**Line clipper with folding tools and neck lanyard**

**Who and why**
- Anglers trim knots, cut bait, pick out tangles and free hooks all day, with wet hands. They want one small hand tool that hangs from the neck.

**What it must do**
- Cut nylon line from 0.15 to 0.7 mm. The thickest needs about 80 N between the edges.
- Take no more than 30 N from the thumb, one-handed.
- Trim the tag end within 1 mm of a 2 mm knot.
- Carry a small folding knife with at least 25 mm of edge. Open, it takes a 10 N cut at mid edge. Shut, it stays shut until pulled with 2 N at its tip.
- Carry a folding point that enters a 0.8 mm hook eye.
- Push free a hook of up to 2 mm wire.

**Lanyard**
- Neck loop at least 800 mm round.
- Comes off the clipper and goes back on with one hand, with no more than 4 N from a finger.
- Bears a 50 N pull.

**Limits**
- Folded, without lanyard: 85 x 18 x 18 mm at most.
- Folded, the knife's edge and both points stay within the body's outline.
- With lanyard: 40 g at most.
- Used wet and put away wet, so water must drain out.

**Volume and making**
- 200,000 a year.
- The maker is a small-metalware firm with moulding, machining, die casting, presswork, wire and heading lines, heat treatment, grinding, plating and hand assembly. Its suppliers cover fasteners, textiles, springs and packaging.

The designer's answer:

**What the brief comes down to**

The hard load is 80 N between the edges from a 30 N thumb, in a body under 85 mm long. The others are a 10 N cut on the open knife and a 50 N pull on the lanyard.

**1. Getting 80 N from a thumb**

I use two spring leaves with end edges, drawn together by a post and a lever.
- Squeezing the leaves directly loses. The edges are 48.5 mm from the bending root and the post 42.5 mm, so the cut needs 80 x 48.5 / 42.5 = 91 N at the post. Bending the leaves adds about 26 N. That makes 117 N.
- Scissors with edges 10 mm from the pivot need only 80 x 10 / 30 = 27 mm of handle. But two finger loops of some 25 mm lie 50 mm wide, against 18 mm allowed.

The lever's cam bears on the upper leaf and its crossbar pulls the post. At the cut, the cam is 4.4 mm from the crossbar and the tip about 49 mm, a ratio of (49 - 4.4) / 4.4 = 10. The thumb needs 117 / 10 = 12 N before friction.

**2. Leaves that are also the return spring**

Each leaf is 1.2 mm stainless 420, hardened. They lie back to back at the tail and part 20 mm ahead of the pivot. That is 11 mm beyond the rivet, so bending does not pry it open. Each is formed 1 degree wider than it sits, which keeps the lever raised.
- At the post each leaf bends 0.88 mm to shut, plus 0.74 mm of preload. Strain is 3 x 1.2 x 1.62 / (2 x 42.5²) = 0.16% for an even width, and some 350 MPa at the narrower root, with no line in the jaws. A cut adds to that, but hardened 420 yields only above 1000 MPa. Fatigue over many wet cuts is to be tested.
- 1.6 mm sheet loses. Two leaves of about 920 mm² would gain 5.7 g and take the set from 36 to nearly 42 g.

**3. Edges that reach the knot**

The lips turn steeply inward and end in 45 degree wedges, 2 mm apart at rest. The edges meet; they do not pass. The bevels face forward at 60 degrees to the plane in which the edges meet, so a 2 mm knot nests in the V and leaves 1 / sin 60 - 1 = 0.15 mm of stub.

**4. Folding two tools over a moving leaf**

Knife and pick are 0.8 mm thick and share one pivot on top of the tail. Between the leaves they would hold the tails apart, and the leaves could no longer clamp each other.

The knife reaches 46.7 mm from the pivot, 26.7 mm past the root. With both leaves rising 4 degrees from the tail, the upper would climb 1.9 mm under its tip. So the tail leans 2.5 degrees: the upper leaf rises 1.5 degrees from it and the lower takes the rest. The climb is then 0.7 mm. The 0.6 mm tail plate alone would not clear that; with a 0.6 mm spacer the lift is 1.2 mm.

**5. One hollow pivot, with friction that stays put**

A brass eyelet carries both tools and takes the lanyard through its 4.2 mm bore. Its 2.2 mm shoulder stands on the spacer. Two 0.8 mm tools leave 0.6 mm for two disc springs that are 0.84 mm high when free, so the shoulder sets the squeeze at 0.24 mm, whatever the setting stroke. The springs slip on each other first, so one tool does not drag the other.

The tail rivet's round head drops into a dimple under the shut knife. A turned-up rim on the tail plate stops the knife shut and at 180 degrees.

**6. Stowing the lever**

The lever flips over the post and turns half round with it. Two ears ahead of the crossbar squeeze the leaves and pass over centre, so the leaves' preload holds the lever down on the folded tools. Its free end is forked, 4.5 mm wide narrowing to 2.6 mm, to push hooks out.

**7. A lanyard that comes off with one hand**

A split ring needs two hands, so I use a snap clip of 2 mm half-hard stainless wire with a sprung gate. A lengthwise pull on the frame alone would give 50 x 12.6 / 0.785 = 800 MPa at the far bend, above the wire's 760 MPa yield. So a tooth on the gate hooks into the nose and shares the pull.

**How the pieces are made**

At 200,000 a year, dies and heading tools suit nearly every piece.
- **Leaves, lever, knife, pick, tail plate, gate:** stainless 420, pressed and hardened. This asks for even thickness, bend radii near 1.5 times the sheet, and webs no narrower than the sheet is thick.
- **Edges:** the leaves are spot welded while soft, hardened as a pair, then ground in one pass so that the edges match. Knife and pick are ground singly.
- **Post:** stainless 420, cold headed, notched, hardened. The 6.5 mm head is 1.6 times its wire.
- **Tail rivet and gate pin:** soft stainless 304, headed, so that they can be set.
- **Eyelet and ferrule:** C260 brass, nickel plated, ductile enough to roll or curl.
- **Spacer:** pressed from 304.
- **Disc springs and gate spring:** 301 spring steel, pressed and coiled.
- **Plunger:** phosphor bronze, headed.
- **Clip frame:** 304 wire, formed, flattened at one end, broached and drilled.
- **Bought:** 3.5 mm braided polyester cord, 960 mm long, with a breakaway joint fitted 450 mm from one end, so that it lands at the nape.

**Order of assembly**

1. Put the welded, ground leaves on a pilot pin, add the tail plate and set the rivet.
2. Stack spacer, knife, disc springs and pick, greased. Push the eyelet through and roll its end under the leaves.
3. Push the post up through both leaves. Grease the cam, squeeze the leaves and slide the crossbar into the post's notch.
4. Load spring and greased plunger into the gate, fit it on the frame and peen the pin.
5. Thread the cord's end farther from the joint through the clip's eye, lay both strands in the open ferrule and curl it shut.

**Check against the brief**

- Line 0.15 to 0.7 mm: to be tested. Thin line depends on the paired grinding.
- Thumb force, 30 N: to be tested. I estimate 15 N greased and 22 N dry.
- Stub, 1 mm: met, 0.15 mm.
- Knife edge, 25 mm: met, 32 mm.
- Knife cut, 10 N: to be tested; a hard cut by hand and a blade that stays open are missed. (10 x 30 - 50 of friction) / 4.3 = 58 N lands on the stop, and I estimate its foot close to yield. A cut over 20 N would bend it, and the knife's spur as well: (20 x 30 - 50) / 4.3 = 128 N, 1.5 mm out on 1.2 x 0.8 mm of steel, gives 128 x 1.5 x 6 / (0.8 x 1.2²) = 1000 MPa. So the stop needs a thicker tail plate and the knife a wider spur, both to be sized for a hard cut by hand; that may lift the tools. The blade has no lock, and 50 / 46.7 = 1.1 N on the spine at its tip folds it onto the fingers. It needs a spring catch that holds it open, whose place and force are to be worked out.
- Knife stays shut to 2 N: to be tested, estimated 2.5 to 3 N. The pick has friction only.
- Hook eye, 0.8 mm: met, tip 0.4 x 0.3 mm.
- Hook wire, 2 mm: met, 2.6 mm at the fork's root.
- Neck loop, 800 mm: met, about 890 mm.
- Clip, one hand and 4 N: to be tested, estimated 3 N. Its heel needs grease to close from wide open.
- Lanyard pull, 50 N: to be tested, above all the crimp. In a closed loop a snag or a fall could choke the wearer, so the cord has a breakaway joint at the nape, where drag on the neck can't load it beyond an even share. It must hold 50 / 2 = 25 N and part not far above; this is to be tested.
- Folded size, 85 x 18 x 18 mm: met, about 75 x 14.4 x 15 mm.
- Edge and points within the outline: met. The edge lies 3.8 mm off the middle, where the leaves reach at least 5.7 mm. The points end 46.7 and 42 mm from the pivot, the leaves beyond 68 mm.
- Mass, 40 g: 36 g, with 1 g allowed for the breakaway joint, to be weighed again with the catch and the stronger stop.
- Drainage: met, nothing is sealed. Staining is to be tested.
- 200,000 a year: not shown. The processes suit it, but the firm lists no spot welding, so it must buy a welder or send the leaves out. The hours of grinding and hand assembly are to be worked out against its capacity.

One more point is open: pressed too far, the lever lands on the folded tools, which take the excess. Swung aside, it has no such stop. What lever, leaves and edges then bear must be worked out before release, and the lever given a stop of its own if any would yield.

For the buyer: the model that follows doesn't yet have the knife's catch or the stronger stop and spur. Both hold up its release, since each guards the wearer from injury. So do the lever pressed too far, until what it bears is worked out, and the breakaway joint, until it passes its test; the model lists it with the cord, but draws the neck loop as plain cord.

design.py (build123d, millimetres) builds the pieces and their assembly, and ends with product, the parts list, where each made piece names the folder of its shop programs. Its other words: bodies: what moves as one, the first standing still; joins: how the copies of a body hold; joints: a tree, each at 0 in the pose drawn; holds_by: the pair that keeps a setting, or hand, or load; flexible: thin and springy; stops: copies that meet at the end of a range; followers: pushed along until they touch; springs: their two ends; cables: drawn only; order: each copy with the way it comes from, and how far; show: about six seconds of the product at work; stands: false if it is held, hung or bolted down; set: formed after fitting; beside: lies by the product; flexes: a piece that bends as the hinge; in_place: wound, tied or threaded where it sits; limbs: a latch, tab or flap that bends as part of its piece; yearly: how many are made in a year; spec: the ratings, loads, sizes and flows of such a product; tolerances: datums, sizes and fits that matter, by piece.

FILE: design.py
from math import acos, atan, cos, degrees, radians, sin, sqrt, tan

from build123d import *


# Leaves: x from the eyelet toward the edges, z from the plane in which the edges meet
LEAF_T = 1.2
BEND_R = 1.5  # inside radius of bends, in thicknesses
TAIL_X, BELLY_X, EDGE_X = -5.2, 34, 68.5
TAIL_W, BELLY_W, JAW_W = 7.8, 15.5, 12
ROOT_X, SPLAY = 20, 4  # the leaves bend apart here, far enough ahead not to pry the rivet open
TAIL_LEAN = 2.5  # the lower leaf takes more of the bend, so that the tools fold over the upper
LEAF_FREE = 1  # preload: each leaf is bent so many degrees wider than it sits
GAP = 2  # between the edges at rest
LIP_ANGLE, LIP_SWEEP, LIP_STOCK = 75, 30.5, 3  # slope, radius in plan, and strip that the lip takes up
EDGE_R, EDGE_BEVEL = 30, 60  # concave edge; bevel and lip make a wedge of 45 degrees
RIVET_X, RIVET_HOLE, EYELET_HOLE = 9, 2.1, 5
POST_X, POST_HOLE = 62.5, 4.2

# Lever: origin in the middle of the crossbar, the arm toward -x
LEVER_T, KNEE_X, KNEE, ARM = 1.5, -2, 44, 50
NOSE_W, FORK_W, FORK_MOUTH, FORK_R, FORK_DEPTH = 11.5, 7.5, 4.5, 1.3, 6.5
BAR_W, EAR, EAR_R, WINDOW_L, WINDOW_W, WINDOW_R = 1.5, 2.4, 1.5, 2.4, 4.4, 0.3
CAM_X, CAM_R, CAM_DROP = -3.6, 3.5, 0.1  # ball of the cam, under the knee, tumbled bright and greased
CAM_RUN, CAM_TIP_R, CAM_BLEND = 11, 0.6, 0.5
STROKE, STOW, FLIP = 22, 140, 163  # degrees down until the edges meet; over to lie on the pick; over to the jaw

# Post: origin on its axis, level with the crossbar
POST_D, POST_TOP = POST_HOLE - 0.2, 2.5
POST_HEAD_D, POST_HEAD_H = 6.5, 1.2
HOOK_X, HOOK_W, HOOK_ANGLE = -0.7, 2.3, 55  # undercut notch for the crossbar
HOOK_Z = (LEVER_T - sqrt(HOOK_W**2 - BAR_W**2)) / 2  # its roof lies on the crossbar's corners, so no stroke is lost

# Tools: origin on the eyelet, x toward the point
TOOL_T, TOOL_R, PIVOT_HOLE = 0.8, 3.8, 5.6
KNIFE_HEEL, KNIFE_BELLY, KNIFE_RISE = 13.5, 41, 5  # where the edge begins, where it turns toward the point, and by what angle
KNIFE_BEVEL, KNIFE_LAND = 10, 0.2
KNIFE_EDGE = 30  # a second, narrow bevel
SPUR_L = 4.7  # the spine runs on behind the pivot, and meets the stop when the knife is open
DIMPLE_D, DIMPLE_H = 1.9, 0.25  # coined underneath; it drops over the rivet's head and keeps the knife shut
SLOT_X, SLOT_L, SLOT_W = 23.5, 9, 2.8
SLOT_WEB = 1  # metal between slot and spine
PICK_L, PICK_NECK, BUMP_X, BUMP_R, BUMP_H = 42, 1.3, 13.5, 2.2, 0.6
POINT_W, POINT_T = 0.4, 0.3  # the neck's end is ground to a point that enters hook eyes
POINT_TAPER, POINT_ANGLE, POINT_FLANK = 5, 12, 60  # slope of its top; its flanks in plan and from the face

# Tail stack, from the leaves up: tail plate, spacer, knife, two disc springs, pick
PLATE_T, RIVET_D, RIVET_HEAD_D = 0.6, RIVET_HOLE - 0.1, 3.5
STOP_X, STOP_L, STOP_Y, STOP_H, STOP_PLAY = 4, 2.4, 1.9, 2.2, 0.1  # the plate's turned-up rim stops the knife, shut and open
RELIEF_W = 0.8  # a round notch on each side of that rim lets it bend
EYE_RELIEF_Y = 0.6  # the notch next to the eye is deeper, as the knife's spur bears on that side
SPACER_T = 0.6  # lifts the tools over the rising leaf
DETENT = 0.2  # the rivet's head stands so far above the spacer
DISC_D, DISC_T = 7.5, 0.2  # between the tools, the springs slip on each other first, so one tool leaves the other be
DISC_FREE, DISC_H = 0.42, 0.3  # each; they press with 47 N, and the greased tools drag with about 50 N mm
SHOULDER_D, FLANGE_D, FLANGE_T = PIVOT_HOLE - 0.1, 6.8, 0.4  # the eyelet's shoulder stands on the spacer, and so sets the squeeze
SHANK_D, ROLL_D, ROLL_T = EYELET_HOLE - 0.1, 6.2, 0.3  # its shank is rolled over tight under the leaves
EYELET_BORE, SHANK_BORE, MOUTH_R = 4.7, 4.2, 0.6  # bored through and flared, to pass the corners of the snap clip

# Snap clip: origin on the gate's pin, x toward the nose, y outward
WIRE_D, FOOT_R, NOSE_R, CLIP_SIDE, NOSE_X, NOSE_Y = 2, 3.7, 4.3, 8.4, 10.6, 0.1
EYE_R, EYE_WRAP, THROAT_L = 2.8, 190, 1
TANG_L, TANG_W, TANG_T, TANG_RAMP = 2.8, 3.9, 0.8, 2.4
TANG_X, TANG_Y = 1.4, -0.9  # the flat end stands inward of the pin, as a heel
HEEL_X, HEEL_R, TOE_R = 1.1, 1.35, 1  # a cam: 1.5 off the pin, the plunger holds the gate shut with 10 N mm
PIN_D, PIN_TENON, PIN_PLAY, PIN_HEAD_D, PIN_HEAD_H = 1.1, 0.7, 0.1, 1.8, 0.4  # a shoulder keeps the gate's ears apart
GATE_W, GATE_T, GATE_R, GATE_Y, SEAM = 3, 0.3, 0.5, -0.6, 0.1  # folded from strip; its axis lies inward of the pin
GATE_X, GATE_TIP, GATE_EAR_R = 0.5, 12.5, 1.1
BARREL_X, BARREL_END, SEAT_X, LAP_X = 2.3, 9.3, 9.7, 10.3  # wings close round the spring, and a lower pair seats it
TOOTH_X, TOOTH_Y, NOTCH_PLAY, NOTCH_R = 11.8, -0.2, 0.3, 0.25  # a third pair hooks into the nose and takes the pull
CHEEK_X, CHEEK_END, CHEEK_Y = 10.7, 11.4, 0.3  # two upright cheeks straddle the nose and keep the shut gate in line
GATE_SLOT, GATE_SLOT_X, GATE_SWING = 1, 2.2, 52.5  # the slot's end meets the heel before the spring is solid
PLUNGER_D, PLUNGER_L, STEM_D, STEM_L = 2.3, 1.1, 1.3, 4
SPRING_D, SPRING_WIRE, SPRING_COILS, SPRING_FREE = 2.3, 0.45, 10, 8.7

# Lanyard: origin in the middle of the ferrule, x toward the clip
CORD_D, STRAND_Y, NECK_L = 3.5, 1.8, 2
CRIMP_D, CRIMP_Y = 2.3, 1.7  # the strands, squeezed to 60% of their section
FERRULE_L, FERRULE_WALL = 11, 0.5  # a wall that keeps its squeeze on the cut ends
FERRULE_FLARE = 12  # degrees: before the crimp it is an open U, whose mouth is wider than both strands
RIB_PITCH, RIB_R, RIB_H = 7, 1.2, 0.4  # the anvil sinks two ribs, which lock the melted ends in
CLIP_LOOP = [(9.5, STRAND_Y, 0, 18), (19, 0, 0, 5), (17.5, -8.5, 0, 2.5), (19, -10, 5.5, 3),
             (12.5, -10.5, 6, 2.5), (9.5, -STRAND_Y, 0, 2.5)]  # x, y, z, radius
INNER_TURN = [(-52, 2), (-54, 18), (-48.5, 30.5), (-27, 44.5), (-21, 47), (-14, 44), (-15, 36.5), (-22, 31), (-31, 12),
              (-34.5, -3.5), (-42, -10.5)]
OUTER_TURN = [(-56, -4.5), (-60.5, 9.5), (-52, 32), (-33, 47.5), (-20, 52), (-10, 47.5), (-10, 31.5), (-22.5, 19.5),
              (-27.5, 7), (-35.5, -11.5), (-45.5, -15)]
LAYER_Y, LAYER_Z = -1.7, 4.8
INNER_TOP, OUTER_TOP = ([(x, y + LAYER_Y, LAYER_Z) for x, y in turn] for turn in (INNER_TURN, OUTER_TURN))
NECK_LOOP = [(-42, 56.5), (-52.5, 48.5), (-67, 22), (-66.5, -1.5), (-58, -15, 3), (-52, -18.5, 6.5), (-48.5, -14.5, 9),
             (-49.5, -6.5, 7.5), *INNER_TOP, (-48, -9, 4.5), *INNER_TURN, *OUTER_TURN, (-51.5, -12, 3), *OUTER_TOP,
             (-53, -14, 4.5), (-60, -6, 3), (-64.5, 12), (-57.5, 36), (-39.5, 53.5)]

SWIVEL, KNIFE_SWING, PICK_SWING = -16, -80, -122
CLIPPER = Pos(0, 0, 2.8) * Rot(0, -2.7, 0)
FERRULE = Location((-16.5, 64, CORD_D / 2), 16)
CLIP = Location((7.2, 63.4, 4.55), -6) * Rot(0, 10, 0) * Rot(5.6, 0, 0)


def polar(length, angle):
    return Vector(length * cos(radians(angle)), length * sin(radians(angle)))


def leaf_z(x):
    """Height of a leaf's outer face."""
    return LEAF_T + (x - ROOT_X) * tan(radians(SPLAY))


def both_sides(half):
    return [(x, -y, r) for x, y, r in half] + half[::-1]


def rounded(corners):
    """A face from corners (x, y, radius)."""
    with BuildSketch() as face:
        with BuildLine():
            FilletPolyline([c[:2] for c in corners], radius=[c[2] for c in corners], close=True)
        make_face()
    return face.sketch


BAR_Z = leaf_z(POST_X + HOOK_X) + LEVER_T / 2 + CAM_DROP
POST_SEAT = -BAR_Z - leaf_z(POST_X + POST_HEAD_D / 2)
POST_FOOT = POST_SEAT - POST_HEAD_H
KNIFE_Z = LEAF_T + PLATE_T + SPACER_T
DISCS_Z = KNIFE_Z + TOOL_T + DISC_H
PICK_Z = DISCS_Z + DISC_H
FLANGE_Z = PICK_Z + TOOL_T
RIVET_HEAD_H = SPACER_T + DETENT
RIVET_GRIP = 2 * LEAF_T + PLATE_T
STOP_FOOT, RELIEF_X = STOP_Y - BEND_R * PLATE_T, STOP_X + STOP_L + RELIEF_W / 2
CHOIL_Y, SPUR_Y = STOP_Y - STOP_PLAY, -STOP_Y - PLATE_T - STOP_PLAY
SLOT_Y = SLOT_WEB + SLOT_W / 2 - TOOL_R
BUMP = (BUMP_X, 0, TOOL_T + BUMP_H - BUMP_R)
GATE_IN, GATE_OUT = GATE_Y - GATE_W / 2, GATE_Y + GATE_W / 2
CHEEK_FOOT = GATE_IN + GATE_R + GATE_T
SPRING_X = HEEL_X + PLUNGER_L
SPRING_L = SEAT_X - SPRING_X
ARM_PLANE = Plane(Pos(KNEE_X, 0, 0) * Rot(0, KNEE, 180))

# Outlines of the stamped pieces: x, y, corner radius
LEAF = both_sides([(TAIL_X, TAIL_W / 2, 1.5), (BELLY_X, BELLY_W / 2, 250), (EDGE_X + LIP_STOCK, JAW_W / 2, 0.6)])
LEVER_ARM = [(8, NOSE_W / 2, 100), (ARM, FORK_W / 2, 0.7), (ARM, FORK_MOUTH / 2, 0.7), (ARM - FORK_DEPTH, FORK_R, FORK_R)]
LEVER_PLAN = both_sides([(KNEE_X - EAR - 0.5, NOSE_W / 2, 0.8), *LEVER_ARM])
WINDOW = both_sides([(-BAR_W / 2 - WINDOW_L, WINDOW_W / 2, WINDOW_R), (-BAR_W / 2, WINDOW_W / 2, WINDOW_R)])
KNIFE_POINT = Vector(KNIFE_BELLY, TOOL_R) + polar(7.5, -KNIFE_RISE)
KNIFE = [(-SPUR_L, -TOOL_R, 0.7), (39.5, -TOOL_R, 15), (KNIFE_POINT.X, KNIFE_POINT.Y, 1.1), (KNIFE_BELLY, TOOL_R, 20),
         (10.5, TOOL_R, 4), (7.3, CHOIL_Y, 2), (0, CHOIL_Y, 0), (0, SPUR_Y, 0), (-SPUR_L, SPUR_Y, 0.4)]
PICK = both_sides([(-TOOL_R, TOOL_R, TOOL_R), (25, TOOL_R, 30), (36.5, PICK_NECK / 2, 15), (PICK_L, PICK_NECK / 2, 0.4)])
PLATE = [(0, -1.2, 0), (4.5, -1.2, 0.4), (5.3, -2.8, 2), (11.5, -2.8, 2.6), (11.5, 2.5, 2.5), (RELIEF_X + RELIEF_W / 2, 2.5, 0.4),
         (RELIEF_X + RELIEF_W / 2, STOP_FOOT, 0), (0, STOP_FOOT, 0)]
GATE_EAR = [(-GATE_EAR_R, -GATE_EAR_R, 1), (GATE_EAR_R, -GATE_EAR_R, 0), (GATE_EAR_R, GATE_EAR_R, 1), (-GATE_EAR_R, GATE_EAR_R, 1)]
CHEEK = [(CHEEK_X, CHEEK_FOOT, 0), (CHEEK_END, CHEEK_FOOT, 0), (CHEEK_END, CHEEK_Y, 0.2), (CHEEK_X, CHEEK_Y, 0.2)]
# The gaps between the gate's wings reach just below their bends: from x, to x, down to y
GATE_GAPS = [(x0, x1, top - GATE_R - 1.5 * GATE_T) for x0, x1, top in
             ((GATE_X, BARREL_X, GATE_OUT), (BARREL_END, SEAT_X, TOOTH_Y), (LAP_X, TOOTH_X, TOOTH_Y))]

# Outlines that are broached on the clip's frame: x, y, corner radius
HEEL = [(TANG_X - TANG_L, TANG_Y + TANG_W / 2, 0), (HEEL_X - 0.15, TANG_Y + TANG_W / 2, TOE_R),
        (HEEL_X + 0.08, TANG_Y - TANG_W / 2, HEEL_R), (TANG_X - TANG_L, TANG_Y - TANG_W / 2, 0)]
NOTCH = [(GATE_TIP + NOTCH_PLAY, NOSE_Y - WIRE_D, 0), (GATE_TIP + NOTCH_PLAY, TOOTH_Y, NOTCH_R),
         (TOOTH_X - NOTCH_PLAY, TOOTH_Y, NOTCH_R), (TOOTH_X - NOTCH_PLAY, NOSE_Y - WIRE_D, 0)]

# Half sections of the headed pieces: r, z, corner radius
POST_SECTION = [(0, POST_FOOT, 0), (POST_HEAD_D / 2, POST_FOOT, 0.8), (POST_HEAD_D / 2, POST_SEAT, 0.2),
                (POST_D / 2, POST_SEAT, 0.2), (POST_D / 2, POST_TOP, 1.9), (0, POST_TOP, 0)]
PLUNGER_SECTION = [(0, 0, 0), (PLUNGER_D / 2, 0, 0.2), (PLUNGER_D / 2, PLUNGER_L, 0.1),
                   (STEM_D / 2, PLUNGER_L, 0.1), (STEM_D / 2, PLUNGER_L + STEM_L, 0.3), (0, PLUNGER_L + STEM_L, 0)]
# These two run from the shoulder up; the end that is set lies below
EYELET_HEAD = [(SHANK_D / 2, KNIFE_Z, 0), (SHOULDER_D / 2, KNIFE_Z, 0), (SHOULDER_D / 2, FLANGE_Z, 0), (FLANGE_D / 2, FLANGE_Z, 0),
               (FLANGE_D / 2, FLANGE_Z + FLANGE_T, 0.3), (EYELET_BORE / 2, FLANGE_Z + FLANGE_T, MOUTH_R), (EYELET_BORE / 2, DISCS_Z, 0)]
PIN_HEAD = [(PIN_TENON / 2, GATE_T - GATE_W / 2, 0), (PIN_D / 2, GATE_T - GATE_W / 2, 0), (PIN_D / 2, GATE_W / 2, 0),
            (PIN_HEAD_D / 2, GATE_W / 2, 0), (PIN_HEAD_D / 2, GATE_W / 2 + PIN_HEAD_H, 0.3), (0, GATE_W / 2 + PIN_HEAD_H, 0)]


def tail_place(lean):
    return Pos(ROOT_X, 0, 0) * Rot(0, -lean, 0) * Pos(-ROOT_X, 0, 0)


def leaf_form(lean):
    """The formed strip: flat tail, rising spring, curved lip."""
    root = Vector(ROOT_X, LEAF_T / 2)
    end = Vector(EDGE_X, GAP / 2) + polar(LEAF_T / 2, 90 - LIP_ANGLE) + polar(LIP_STOCK, -LIP_ANGLE)
    knee = Axis(root, polar(1, SPLAY)).intersect(Axis(end, polar(1, -LIP_ANGLE)))
    radius = (BEND_R + 0.5) * LEAF_T
    with BuildPart() as form:
        with BuildSketch(Plane.XZ):
            with BuildLine():
                FilletPolyline(root - polar(40, lean), root, root + polar(40, SPLAY), radius=radius)
            trace(line_width=LEAF_T)
        extrude(amount=JAW_W, both=True)
        with BuildSketch(Plane.XZ):
            with BuildLine():
                FilletPolyline(root + polar(30, SPLAY), knee, end, radius=radius)
            trace(line_width=LEAF_T)
        revolve(axis=Axis(Pos(EDGE_X + LIP_SWEEP, 0, GAP / 2) * Rot(0, -SPLAY, 0)))
    return form.part


def make_leaf(lean):
    with BuildPart() as leaf:
        add(leaf_form(lean))
        extrude(rounded(LEAF), amount=10, both=True, mode=Mode.INTERSECT)
        with Locations(tail_place(lean)):
            Hole(EYELET_HOLE / 2)
            with Locations((RIVET_X, 0)):
                Hole(RIVET_HOLE / 2)
        with Locations((POST_X, 0)):
            Hole(POST_HOLE / 2)
        with BuildSketch(Plane.XZ), Locations(Location((EDGE_X, GAP / 2), EDGE_BEVEL)):  # ground bevel
            Rectangle(10, 5, align=(Align.CENTER, Align.MAX))
        revolve(axis=Axis((EDGE_X + EDGE_R, 0, 0), (0, 0, 1)), mode=Mode.SUBTRACT)
    return leaf.part


def make_upper_leaf():
    return make_leaf(TAIL_LEAN)


def make_lower_leaf():
    return make_leaf(-TAIL_LEAN)


def lever_form(depth):
    """All above the surface that lies this deep under the lever's top: nose, arm and drop-shaped cam."""
    z = LEVER_T / 2 - depth
    knee = Vector(KNEE_X + z * tan(radians(KNEE / 2)), z)
    end = knee + polar(ARM + 6, 180 - KNEE)
    ball = Vector(CAM_X, 0, CAM_R - LEVER_T / 2 - CAM_DROP)
    run = ARM_PLANE.from_local_coords((CAM_RUN, 0, LEVER_T)) - ball
    r, tip_r = CAM_R - LEVER_T + depth, CAM_TIP_R + depth
    flank = degrees(acos((r - tip_r) / run.length))
    with BuildPart() as form:
        with BuildSketch(Plane.XZ):
            with BuildLine():
                FilletPolyline((3 * EAR, z), knee, end, radius=BEND_R * LEVER_T + depth)
                Polyline(end, (end.X, ARM), (3 * EAR, ARM), (3 * EAR, z))
            make_face()
        extrude(amount=NOSE_W, both=True)
        with BuildSketch(Plane(ball, x_dir=run, z_dir=(0, -1, 0))):
            with BuildLine():
                head = CenterArc((0, 0), r, flank, 180 - flank)
                tip = CenterArc((run.length, 0), tip_r, 0, flank)
                Line(head @ 0, tip @ 1)
                Line(head @ 1, tip @ 0)
            make_face()
        revolve(axis=Axis(ball, run))
        fillet(form.edges(Select.NEW), CAM_BLEND)
    return form.part


def make_lever():
    with BuildPart() as lever:
        add(lever_form(LEVER_T))
        add(lever_form(0), mode=Mode.SUBTRACT)
        extrude(ARM_PLANE * rounded(LEVER_PLAN), amount=10, both=True, mode=Mode.INTERSECT)
        split(bisect_by=Plane.YZ.offset(EAR), keep=Keep.BOTTOM)
        fillet(lever.edges().filter_by(Axis.Z).group_by(Axis.X)[-1], EAR_R)
        with BuildSketch():  # the window, and the gap between the ears that hold the stowed lever down
            add(rounded(WINDOW))
            mirror(about=Plane.YZ)
        extrude(amount=5, both=True, mode=Mode.SUBTRACT)
    return lever.part


def make_post():
    with BuildPart() as post:
        revolve(Plane.XZ * rounded(POST_SECTION))
        with BuildSketch(Plane.XZ):
            SlotCenterPoint(Vector(HOOK_X, HOOK_Z) - polar(POST_D, HOOK_ANGLE), (HOOK_X, HOOK_Z), HOOK_W)
        extrude(amount=POST_D, both=True, mode=Mode.SUBTRACT)
    return post.part


def with_eye(corners):
    """An outline, blended into the round eye at the pivot."""
    with BuildSketch() as face:
        add(rounded(corners))
        Circle(TOOL_R)
        fillet(face.vertices().filter_by(lambda v: abs(Vector(v).length - TOOL_R) < 0.01), 0.4)
    return face.sketch


def make_knife():
    with BuildPart() as knife:
        with BuildSketch():
            add(with_eye(KNIFE))
            with Locations((SLOT_X, SLOT_Y)):
                SlotOverall(SLOT_L, SLOT_W, mode=Mode.SUBTRACT)
        extrude(amount=TOOL_T)
        Hole(PIVOT_HOLE / 2)
        with Locations((RIVET_X, 0)):
            Cylinder(DIMPLE_D / 2, 2 * DIMPLE_H, mode=Mode.SUBTRACT)
        with Locations(Pos(KNIFE_HEEL, TOOL_R, KNIFE_LAND) * Rot(-KNIFE_BEVEL, 0, 0),  # ground bevel and edge
                       Pos(KNIFE_HEEL, TOOL_R) * Rot(-KNIFE_EDGE, 0, 0),
                       Location((KNIFE_BELLY, TOOL_R), -KNIFE_RISE) * Pos(-2, 0) * Rot(-KNIFE_EDGE, 0, 0)):
            Box(50, 10, 2, align=(Align.MIN, Align.CENTER, Align.MIN), mode=Mode.SUBTRACT)
    return knife.part


def make_pick():
    with BuildPart() as pick:
        extrude(rounded(PICK), amount=TOOL_T)
        Hole(PIVOT_HOLE / 2)
        with Locations(BUMP):  # a hold for the fingernail
            Sphere(BUMP_R)
            Sphere(BUMP_R - TOOL_T, mode=Mode.SUBTRACT)
        split(bisect_by=Plane.XY)
        split(bisect_by=Plane(Pos(PICK_L, 0, POINT_T) * Rot(0, POINT_TAPER, 0)), keep=Keep.BOTTOM)
        for hand in (1, -1):
            with Locations(Location((PICK_L, -hand * POINT_W / 2), hand * POINT_ANGLE) * Rot(hand * POINT_FLANK, 0, 0)):
                Box(10, 4, 2, align=(Align.CENTER, Align.CENTER, Align.MIN), mode=Mode.SUBTRACT)
    return pick.part


def plate_face():
    """The tail plate's outline without the stop, with both reliefs."""
    x = STOP_X - RELIEF_W / 2
    with BuildSketch() as face:
        add(with_eye(PLATE))
        SlotCenterPoint((x, TOOL_R), (x, EYE_RELIEF_Y), RELIEF_W, mode=Mode.SUBTRACT)
        with Locations((RELIEF_X, STOP_FOOT)):
            Circle(RELIEF_W / 2, mode=Mode.SUBTRACT)
    return face.sketch


def make_tail_plate():
    with BuildPart() as plate:
        extrude(plate_face(), amount=PLATE_T)  # the eye keeps it from turning on the rivet
        with BuildSketch(Plane.YZ.offset(STOP_X)):
            with BuildLine():
                bend = JernArc((STOP_FOOT, PLATE_T / 2), (1, 0), (BEND_R + 0.5) * PLATE_T, 90)
                Line(bend @ 1, (STOP_Y + PLATE_T / 2, STOP_H))
            trace(line_width=PLATE_T)
        extrude(amount=STOP_L)
        Hole(EYELET_HOLE / 2)
        with Locations((RIVET_X, 0)):
            Hole(RIVET_HOLE / 2)
    return plate.part

def make_spacer():
    with BuildPart() as spacer:
        with BuildSketch():
            Circle(TOOL_R)
        extrude(amount=SPACER_T)
        Hole(EYELET_HOLE / 2)
    return spacer.part


def make_disc_spring():
    """At its free height, so its rim stands a little into the tool that it presses."""
    with BuildPart() as disc:
        with BuildSketch(Plane.XZ):
            Polygon((PIVOT_HOLE / 2, 0), (DISC_D / 2, DISC_FREE - DISC_T), (DISC_D / 2, DISC_FREE), (PIVOT_HOLE / 2, DISC_T), align=None)
        revolve()
    return disc.part

def make_eyelet():
    roll = [(SHANK_BORE / 2, KNIFE_Z + TOOL_T / 2, 0), (SHANK_BORE / 2, -LEAF_T - ROLL_T, MOUTH_R),
            (ROLL_D / 2, -LEAF_T - ROLL_T, 0.2), (ROLL_D / 2, -LEAF_T, 0), (SHANK_D / 2, -LEAF_T, 0)]
    with BuildPart() as eyelet:
        revolve(Plane.XZ * rounded(EYELET_HEAD + roll))
    return eyelet.part


def make_tail_rivet():
    """Round-head rivet, as set: its shank has swollen to fill the holes."""
    with BuildPart() as rivet:
        with BuildSketch(Plane.XZ):
            with BuildLine():
                shank = Polyline((0, RIVET_HEAD_H), (0, -RIVET_GRIP / 2), (RIVET_HOLE / 2, -RIVET_GRIP / 2),
                                 (RIVET_HOLE / 2, 0), (RIVET_HEAD_D / 2, 0))
                TangentArc(shank @ 0, shank @ 1, tangent=(1, 0))
            make_face()
        revolve()
        mirror(about=Plane.XY.offset(-RIVET_GRIP / 2))
    return rivet.part


def make_gate_pin():
    peened = [(0, -GATE_W / 2 - PIN_HEAD_H, 0), (PIN_D / 2 + PIN_PLAY, -GATE_W / 2 - PIN_HEAD_H, 0.3),
              (PIN_D / 2 + PIN_PLAY, -GATE_W / 2, 0), (PIN_TENON / 2, -GATE_W / 2, 0)]
    with BuildPart() as pin:
        revolve(Plane.XZ * rounded(peened + PIN_HEAD))
    return pin.part


def clip_path():
    """Centre line of the wire behind its flat end: eye, two sides, nose."""
    with BuildLine():
        eye = JernArc((TANG_X - TANG_L - TANG_RAMP, TANG_Y), (-1, 0), EYE_R, EYE_WRAP)
        throat = PolarLine(eye @ 1, THROAT_L, EYE_WRAP - 180)
        waist = JernArc(throat @ 1, throat % 1, EYE_R, 120 - EYE_WRAP)  # keeps the cord in the eye
        side = PolarLine(waist @ 1, CLIP_SIDE, -60)
        foot = JernArc(side @ 1, side % 1, FOOT_R, 120)
        back = PolarLine(foot @ 1, NOSE_Y - 1.5 * NOSE_R - (foot @ 1).Y, 60, length_mode=LengthMode.VERTICAL)
        hook = JernArc(back @ 1, back % 1, NOSE_R, 120)
        nose = Line(hook @ 1, (NOSE_X, NOSE_Y))
    return [eye, throat, waist, side, foot, back, hook, nose]


def make_clip_frame():
    with BuildPart() as frame:
        with BuildSketch(Plane.YZ.offset(TANG_X - TANG_L)), Locations((TANG_Y, 0)):
            Rectangle(TANG_W, TANG_T)
        with BuildSketch(Plane.YZ.offset(TANG_X - TANG_L - TANG_RAMP)) as wire, Locations((TANG_Y, 0)):
            Circle(WIRE_D / 2)
        loft()
        extrude(rounded(HEEL), amount=TANG_T / 2, both=True)
        sweep(wire.sketch, path=Wire(clip_path()))
        extrude(rounded(NOTCH), amount=WIRE_D, both=True, mode=Mode.SUBTRACT)
        Hole((PIN_D + PIN_PLAY) / 2)
    return frame.part


def make_gate():
    with BuildPart() as gate:
        for x0, x1, top in ((GATE_X, BARREL_END, GATE_OUT), (BARREL_END, GATE_TIP, TOOTH_Y)):  # the tip laps under the nose
            with BuildSketch(Plane.YZ.offset(x0)), Locations((top, 0)):
                RectangleRounded(top - GATE_IN, GATE_W, GATE_R + GATE_T, align=(Align.MAX, Align.CENTER))
                offset(amount=-GATE_T, mode=Mode.SUBTRACT)
                Rectangle(3 * GATE_T, SEAM, mode=Mode.SUBTRACT)
            extrude(amount=x1 - x0)
        for x0, x1, y in GATE_GAPS:
            with Locations((x0, y)):
                Box(x1 - x0, GATE_W, 2 * GATE_W, align=(Align.MIN, Align.MIN, Align.CENTER), mode=Mode.SUBTRACT)
        with Locations((0, GATE_IN)):
            Box(2 * GATE_SLOT_X, 3 * GATE_T, GATE_SLOT, mode=Mode.SUBTRACT)
        for z, d in ((-GATE_W / 2, PIN_TENON), (GATE_W / 2 - GATE_T, PIN_D)):
            with BuildSketch(Plane.XY.offset(z)):
                add([rounded(GATE_EAR), rounded(CHEEK)])
                Circle((d + PIN_PLAY) / 2, mode=Mode.SUBTRACT)
            extrude(amount=GATE_T)
    return gate.part


def make_plunger():
    with BuildPart() as plunger:
        revolve(Plane.XZ * rounded(PLUNGER_SECTION))
    return plunger.part


def make_gate_spring():
    with BuildPart() as spring:
        with BuildSketch():
            Circle(SPRING_D / 2)
        extrude(amount=SPRING_L)
        Hole(SPRING_D / 2 - SPRING_WIRE)
    return spring.part


def crimp(wall):
    """The two squeezed strands, grown by wall: creased on top, flat and ribbed below."""
    turn = degrees(acos(CRIMP_Y / CRIMP_D))
    with BuildPart() as body:
        with BuildSketch(Plane.YZ):
            with BuildLine():
                lobe = CenterArc((CRIMP_Y, 0), CRIMP_D / 2 + wall, -90, 270 - turn)
                JernArc(lobe @ 1, lobe % 1, CRIMP_D / 2 - wall, turn - 90)
                PolarLine(lobe @ 0, CRIMP_Y, 180)
                mirror(about=Plane.YZ)
            make_face()
        extrude(amount=FERRULE_L / 2, both=True)
        with Locations((0, 0, RIB_H - RIB_R - CRIMP_D / 2)), GridLocations(RIB_PITCH, 0, 2, 1):
            Cylinder(RIB_R - wall, FERRULE_L, rotation=(90, 0, 0), mode=Mode.SUBTRACT)
    return body.part


def make_ferrule():
    with BuildPart() as ferrule:
        add(crimp(FERRULE_WALL))
        add(crimp(0), mode=Mode.SUBTRACT)
        Box(FERRULE_L, SEAM, CRIMP_D, align=(Align.CENTER, Align.CENTER, Align.MIN), mode=Mode.SUBTRACT)
    return ferrule.part


def make_cord():
    """The crimped length, in which the cut ends butt, and the small loop."""
    reach = FERRULE_L / 2 + NECK_L
    with BuildPart() as cord:
        for x, y, d in ((FERRULE_L / 2, CRIMP_Y, CRIMP_D - 0.1), (reach, STRAND_Y, CORD_D)):
            with BuildSketch(Plane.YZ.offset(x)), Locations((y, 0)):
                Circle(d / 2)
        loft()
        mirror(about=Plane.XZ)
        add(crimp(0))
        with BuildLine():
            FilletPolyline((reach, STRAND_Y), *[c[:3] for c in CLIP_LOOP], (reach, -STRAND_Y), radius=[c[3] for c in CLIP_LOOP])
        with BuildSketch(Plane.YZ.offset(reach)), Locations((STRAND_Y, 0)):
            Circle(CORD_D / 2)
        sweep()
    return cord.part


TAIL = CLIPPER * tail_place(TAIL_LEAN)
POST = CLIPPER * Location((POST_X, 0, BAR_Z), SWIVEL)
LEVER = POST * Pos(HOOK_X, 0, 0) * Rot(0, -SPLAY, 0)
SHUT = 2 * degrees(atan(GAP / 2 / (EDGE_X - ROOT_X)))  # the leaves flex so far before the edges meet


def at(place, *point):
    return list((place * Pos(*point)).position)


def way(place, *direction):
    return list((place * Pos(*direction)).position - place.position)


if __name__ == "__main__":
    assembly = Compound(children=[
        CLIPPER * Rot(180, 0, 0) * make_lower_leaf(),  # Lower leaf-1
        CLIPPER * make_upper_leaf(),  # Upper leaf-1
        TAIL * Pos(0, 0, LEAF_T) * make_tail_plate(),  # Tail plate-1
        TAIL * Pos(RIVET_X, 0, LEAF_T + PLATE_T) * make_tail_rivet(),  # Tail rivet-1
        TAIL * Pos(0, 0, LEAF_T + PLATE_T) * make_spacer(),  # Spacer-1
        TAIL * Location((0, 0, KNIFE_Z), KNIFE_SWING) * make_knife(),  # Knife-1
        *[TAIL * Pos(0, 0, DISCS_Z) * Rot(flip, 0, 0) * make_disc_spring() for flip in (180, 0)],  # Disc spring
        TAIL * Location((0, 0, PICK_Z), PICK_SWING) * make_pick(),  # Pick-1
        TAIL * make_eyelet(),  # Eyelet-1
        POST * make_post(),  # Post-1
        LEVER * make_lever(),  # Lever-1
        CLIP * make_clip_frame(),  # Clip frame-1
        CLIP * make_gate(),  # Gate-1
        CLIP * make_gate_pin(),  # Gate pin-1
        CLIP * Pos(HEEL_X, GATE_Y, 0) * Rot(0, 90, 0) * make_plunger(),  # Plunger-1
        CLIP * Pos(SPRING_X, GATE_Y, 0) * Rot(0, 90, 0) * make_gate_spring(),  # Gate spring-1
        FERRULE * make_ferrule(),  # Ferrule-1
        FERRULE * make_cord(),  # Cord-1
    ])

UP = way(TAIL, 0, 0, 1)
KNIFE_ENDS = [-180 - KNIFE_SWING, -KNIFE_SWING]  # open and shut
BLADE_STEEL = {"material": "stainless steel 420", "finish": "polished stainless steel"}
STAINLESS = {"material": "stainless steel 304", "finish": "polished stainless steel"}
SPRING_STEEL = {"material": "stainless spring steel 301", "finish": "stainless steel"}
PLATED_BRASS = {"material": "brass C260", "finish": "polished nickel"}
BRONZE = {"material": "phosphor bronze", "finish": "bronze"}
product = {
    "name": "Fishing line clipper with swing-out tools and lanyard",
    "yearly": 200000,
    "pieces": {
        "Lower leaf": {"folder": "lower_leaf", **BLADE_STEEL},
        "Upper leaf": {"folder": "upper_leaf", **BLADE_STEEL},
        "Lever": {"folder": "lever", **BLADE_STEEL},
        "Post": {"folder": "post", **BLADE_STEEL},
        "Knife": {"folder": "knife", **BLADE_STEEL},
        "Pick": {"folder": "pick", **BLADE_STEEL},
        "Tail plate": {"folder": "tail_plate", **BLADE_STEEL},
        "Spacer": {"folder": "spacer", **STAINLESS},
        "Disc spring": {"folder": "disc_spring", **SPRING_STEEL, "flexible": True},
        "Eyelet": {"folder": "eyelet", **PLATED_BRASS, "set": True},
        "Tail rivet": {"folder": "tail_rivet", **STAINLESS, "set": True},
        "Clip frame": {"folder": "clip_frame", **STAINLESS},  # wire drawn half hard, with a yield of 760 MPa
        "Gate": {"folder": "gate", **BLADE_STEEL},
        "Plunger": {"folder": "plunger", **BRONZE},  # greased
        "Gate spring": {"folder": "gate_spring", **SPRING_STEEL},
        "Ferrule": {"folder": "ferrule", **PLATED_BRASS, "set": True},
        "Gate pin": {"folder": "gate_pin", **STAINLESS, "set": True},
        # The joint lands at the nape; it must hold 25 N and part not far above, which is to be tested
        "Cord": {"bought": f"braided polyester cord {CORD_D} x 960 with breakaway joint 450 from one end",
                 "material": "polyester cord", "finish": "black fabric", "grams": 5},
    },
    "bodies": {"body": ["Lower leaf-1", "Upper leaf-1"], "post": ["Post-1"], "lever": ["Lever-1"], "knife": ["Knife-1"],
               "lower disc": ["Disc spring-1"], "pick": ["Pick-1"], "gate": ["Gate-1", "Gate pin-1", "Gate spring-1"], "plunger": ["Plunger-1"]},
    "joins": [["Upper leaf-1", "Lower leaf-1", "weld"],  # one spot between eyelet and rivet, under the tail plate
              ["Tail rivet-1", "Lower leaf-1", "stake"], ["Eyelet-1", "Lower leaf-1", "stake"], ["Gate pin-1", "Gate-1", "stake"],
              ["Ferrule-1", "Cord-1", "crimp"], ["Cord-1", "Clip frame-1", "linked"]],
    "joints": [
        {"name": "swivel", "type": "hinge", "on": "body", "moves": "post", "at": at(POST, 0, 0, 0),
         "axis": way(POST, 0, 0, 1), "holds_by": ["Lower leaf-1", "Post-1"]},
        # Once the edges meet, leaves and lever spring 5 degrees further to cut; after 15 the lever lands on the folded tools
        {"name": "press", "type": "hinge", "on": "post", "moves": "lever", "at": at(LEVER, 0, 0, 0),
         "axis": way(LEVER, 0, -1, 0), "range": [-FLIP, STROKE], "holds_by": ["jaw", "Lever-1"]},
        # The knife rocks up against the disc springs as its dimple leaves the rivet's head
        {"name": "detent", "type": "hinge", "on": "body", "moves": "lower disc", "at": at(TAIL, -TOOL_R, 0, KNIFE_Z),
         "axis": [0, -1, 0], "range": [0, 1], "flexes": "Disc spring-1"},
        {"name": "knife", "type": "hinge", "on": "lower disc", "moves": "knife", "at": at(TAIL, 0, 0, KNIFE_Z), "axis": UP,
         "range": KNIFE_ENDS, "holds_by": ["Disc spring-1", "Knife-1"]},
        {"name": "pick", "type": "hinge", "on": "body", "moves": "pick", "at": at(TAIL, 0, 0, PICK_Z), "axis": UP,
         "holds_by": ["Disc spring-2", "Pick-1"]},
        {"name": "gate", "type": "hinge", "on": "body", "moves": "gate", "at": at(CLIP, 0, 0, 0),
         "axis": way(CLIP, 0, 0, -1), "range": [0, GATE_SWING]},
        {"name": "plunger", "type": "slide", "on": "gate", "moves": "plunger", "at": at(CLIP, HEEL_X, GATE_Y, 0),
         "axis": way(CLIP, 1, 0, 0), "range": [0, 1.5]},
    ],
    "limbs": [{"name": "jaw", "of": "Upper leaf-1", "box": [[ROOT_X, -JAW_W, -1], [EDGE_X + LIP_STOCK, JAW_W, BAR_Z]],
               "at": at(CLIPPER, ROOT_X, 0, 0), "axis": [0, 1, 0], "range": [0, SHUT]}],
    "followers": [{"joint": "jaw", "between": ["jaw", "Lever-1"], "toward": -1},
                  {"joint": "detent", "between": ["Knife-1", "Tail rivet-1"], "toward": -1},
                  {"joint": "plunger", "between": ["Plunger-1", "Clip frame-1"], "toward": -1}],
    "springs": [{"copy": "Gate spring-1", "from": ["plunger", at(CLIP, SPRING_X, GATE_Y, 0)], "to": ["gate", at(CLIP, SEAT_X, GATE_Y, 0)]}],
    "stops": [{"joint": "jaw", "at": SHUT, "between": ["jaw", "Lower leaf-1"]},
              *[{"joint": "press", "at": end, "between": ["Lever-1", "jaw"]} for end in (-FLIP, STROKE)],
              *[{"joint": "knife", "at": end, "between": ["Knife-1", "Tail plate-1"]} for end in KNIFE_ENDS],
              *[{"joint": "gate", "at": end, "between": ["Gate-1", "Clip frame-1"]} for end in (0, GATE_SWING)]],
    "cables": [{"d": CORD_D, "finish": "black fabric", "through": [
        ["body", at(FERRULE, -FERRULE_L / 2, CRIMP_Y, 0), way(FERRULE, -1, 0, 0)],
        *[["body", [*point, CORD_D / 2][:3]] for point in NECK_LOOP],
        ["body", at(FERRULE, -FERRULE_L / 2, -CRIMP_Y, 0), way(FERRULE, 1, 0, 0)]]}],
    "order": [
        {"put": ["Lower leaf-1"]},
        # The welded leaves are stacked on the anvil's sprung pilot pin, which the eyelet then pushes out
        *[{"put": [copy], "from": UP, "travel": 15} for copy in (
            "Upper leaf-1", "Tail plate-1", "Tail rivet-1", "Spacer-1", "Knife-1", "Disc spring-1", "Disc spring-2", "Pick-1", "Eyelet-1")],
        {"put": ["Post-1"], "from": way(POST, 0, 0, -1), "travel": 15},
        {"put": ["Lever-1"], "path": [way(POST, -0.7, 0, -1), way(POST, -10, 0, -0.4)]},  # with the leaves squeezed
        {"put": ["Clip frame-1"], "from": [0, 0, 1], "travel": 15},
        {"group": "sprung gate", "steps": [
            {"put": ["Gate-1"]},
            *[{"put": [copy], "from": way(CLIP, -1, 0, 0), "travel": 15} for copy in ("Gate spring-1", "Plunger-1")]]},
        {"put": ["@sprung gate"], "path": [way(CLIP, 0, -1.2, 0), way(CLIP, 2.5, -1.5, 0), way(CLIP, 0, 0, 15)]},
        {"put": ["Gate pin-1"], "from": way(CLIP, 0, 0, 1), "travel": 15},
        {"put": ["Ferrule-1"], "from": [0, 0, 1], "travel": 15},
        {"put": ["Cord-1"], "in_place": "threaded"},  # through the eye, and laid in the open ferrule, which is then curled shut
    ],
    "show": [
        {"move": {"swivel": -SWIVEL}, "seconds": 0.4},
        {"move": {"press": STROKE}, "seconds": 0.6},
        {"move": {"press": 0}, "seconds": 0.4},
        {"move": {"press": STROKE, "gate": GATE_SWING}, "seconds": 0.6},
        {"move": {"press": 0, "gate": 0}, "seconds": 0.4},
        {"move": {"knife": -KNIFE_SWING, "pick": -PICK_SWING}, "seconds": 1.2},
        {"move": {"press": 5 - STOW}, "seconds": 1},
        {"move": {"swivel": 180 - SWIVEL}, "seconds": 1.1},
        {"move": {"press": -STOW}, "seconds": 0.3},
    ],
    "stands": False,  # held in the hand
    "beside": ["Cord-1"],  # with its ferrule and snap clip, which hooks into the eyelet
    # The length of the eyelet's shoulder sets the squeeze on the disc springs
    "tolerances": {"Eyelet": {"datums": [[(SHOULDER_D + FLANGE_D) / 4, 0, FLANGE_Z]],
                              "features": [{"at": [(SHANK_D + SHOULDER_D) / 4, 0, KNIFE_Z], "place": 0.075}]}},
    "spec": {
        "grams": 36, "use": "held, outdoor, wet",
        "work": [{"drive": "press", "by": "finger", "out": "jaw", "travel": SHUT, "newtons": 80 * (EDGE_X - ROOT_X)}],  # 80 N parts 0.7 nylon
        "loads": [{"joint": "press", "newtons": 30}, {"joint": "knife", "newton_metres": 0.3},  # a cut of 10 N at mid edge
                  {"on": "Clip frame-1", "newtons": 50, "at": at(CLIP, clip_path()[4] @ 0.7), "way": way(CLIP, polar(1, -50))},
                  {"on": "Clip frame-1", "newtons": 50, "at": at(CLIP, clip_path()[6] @ 0.25), "way": way(CLIP, 1, 0, 0)}],
    },
}
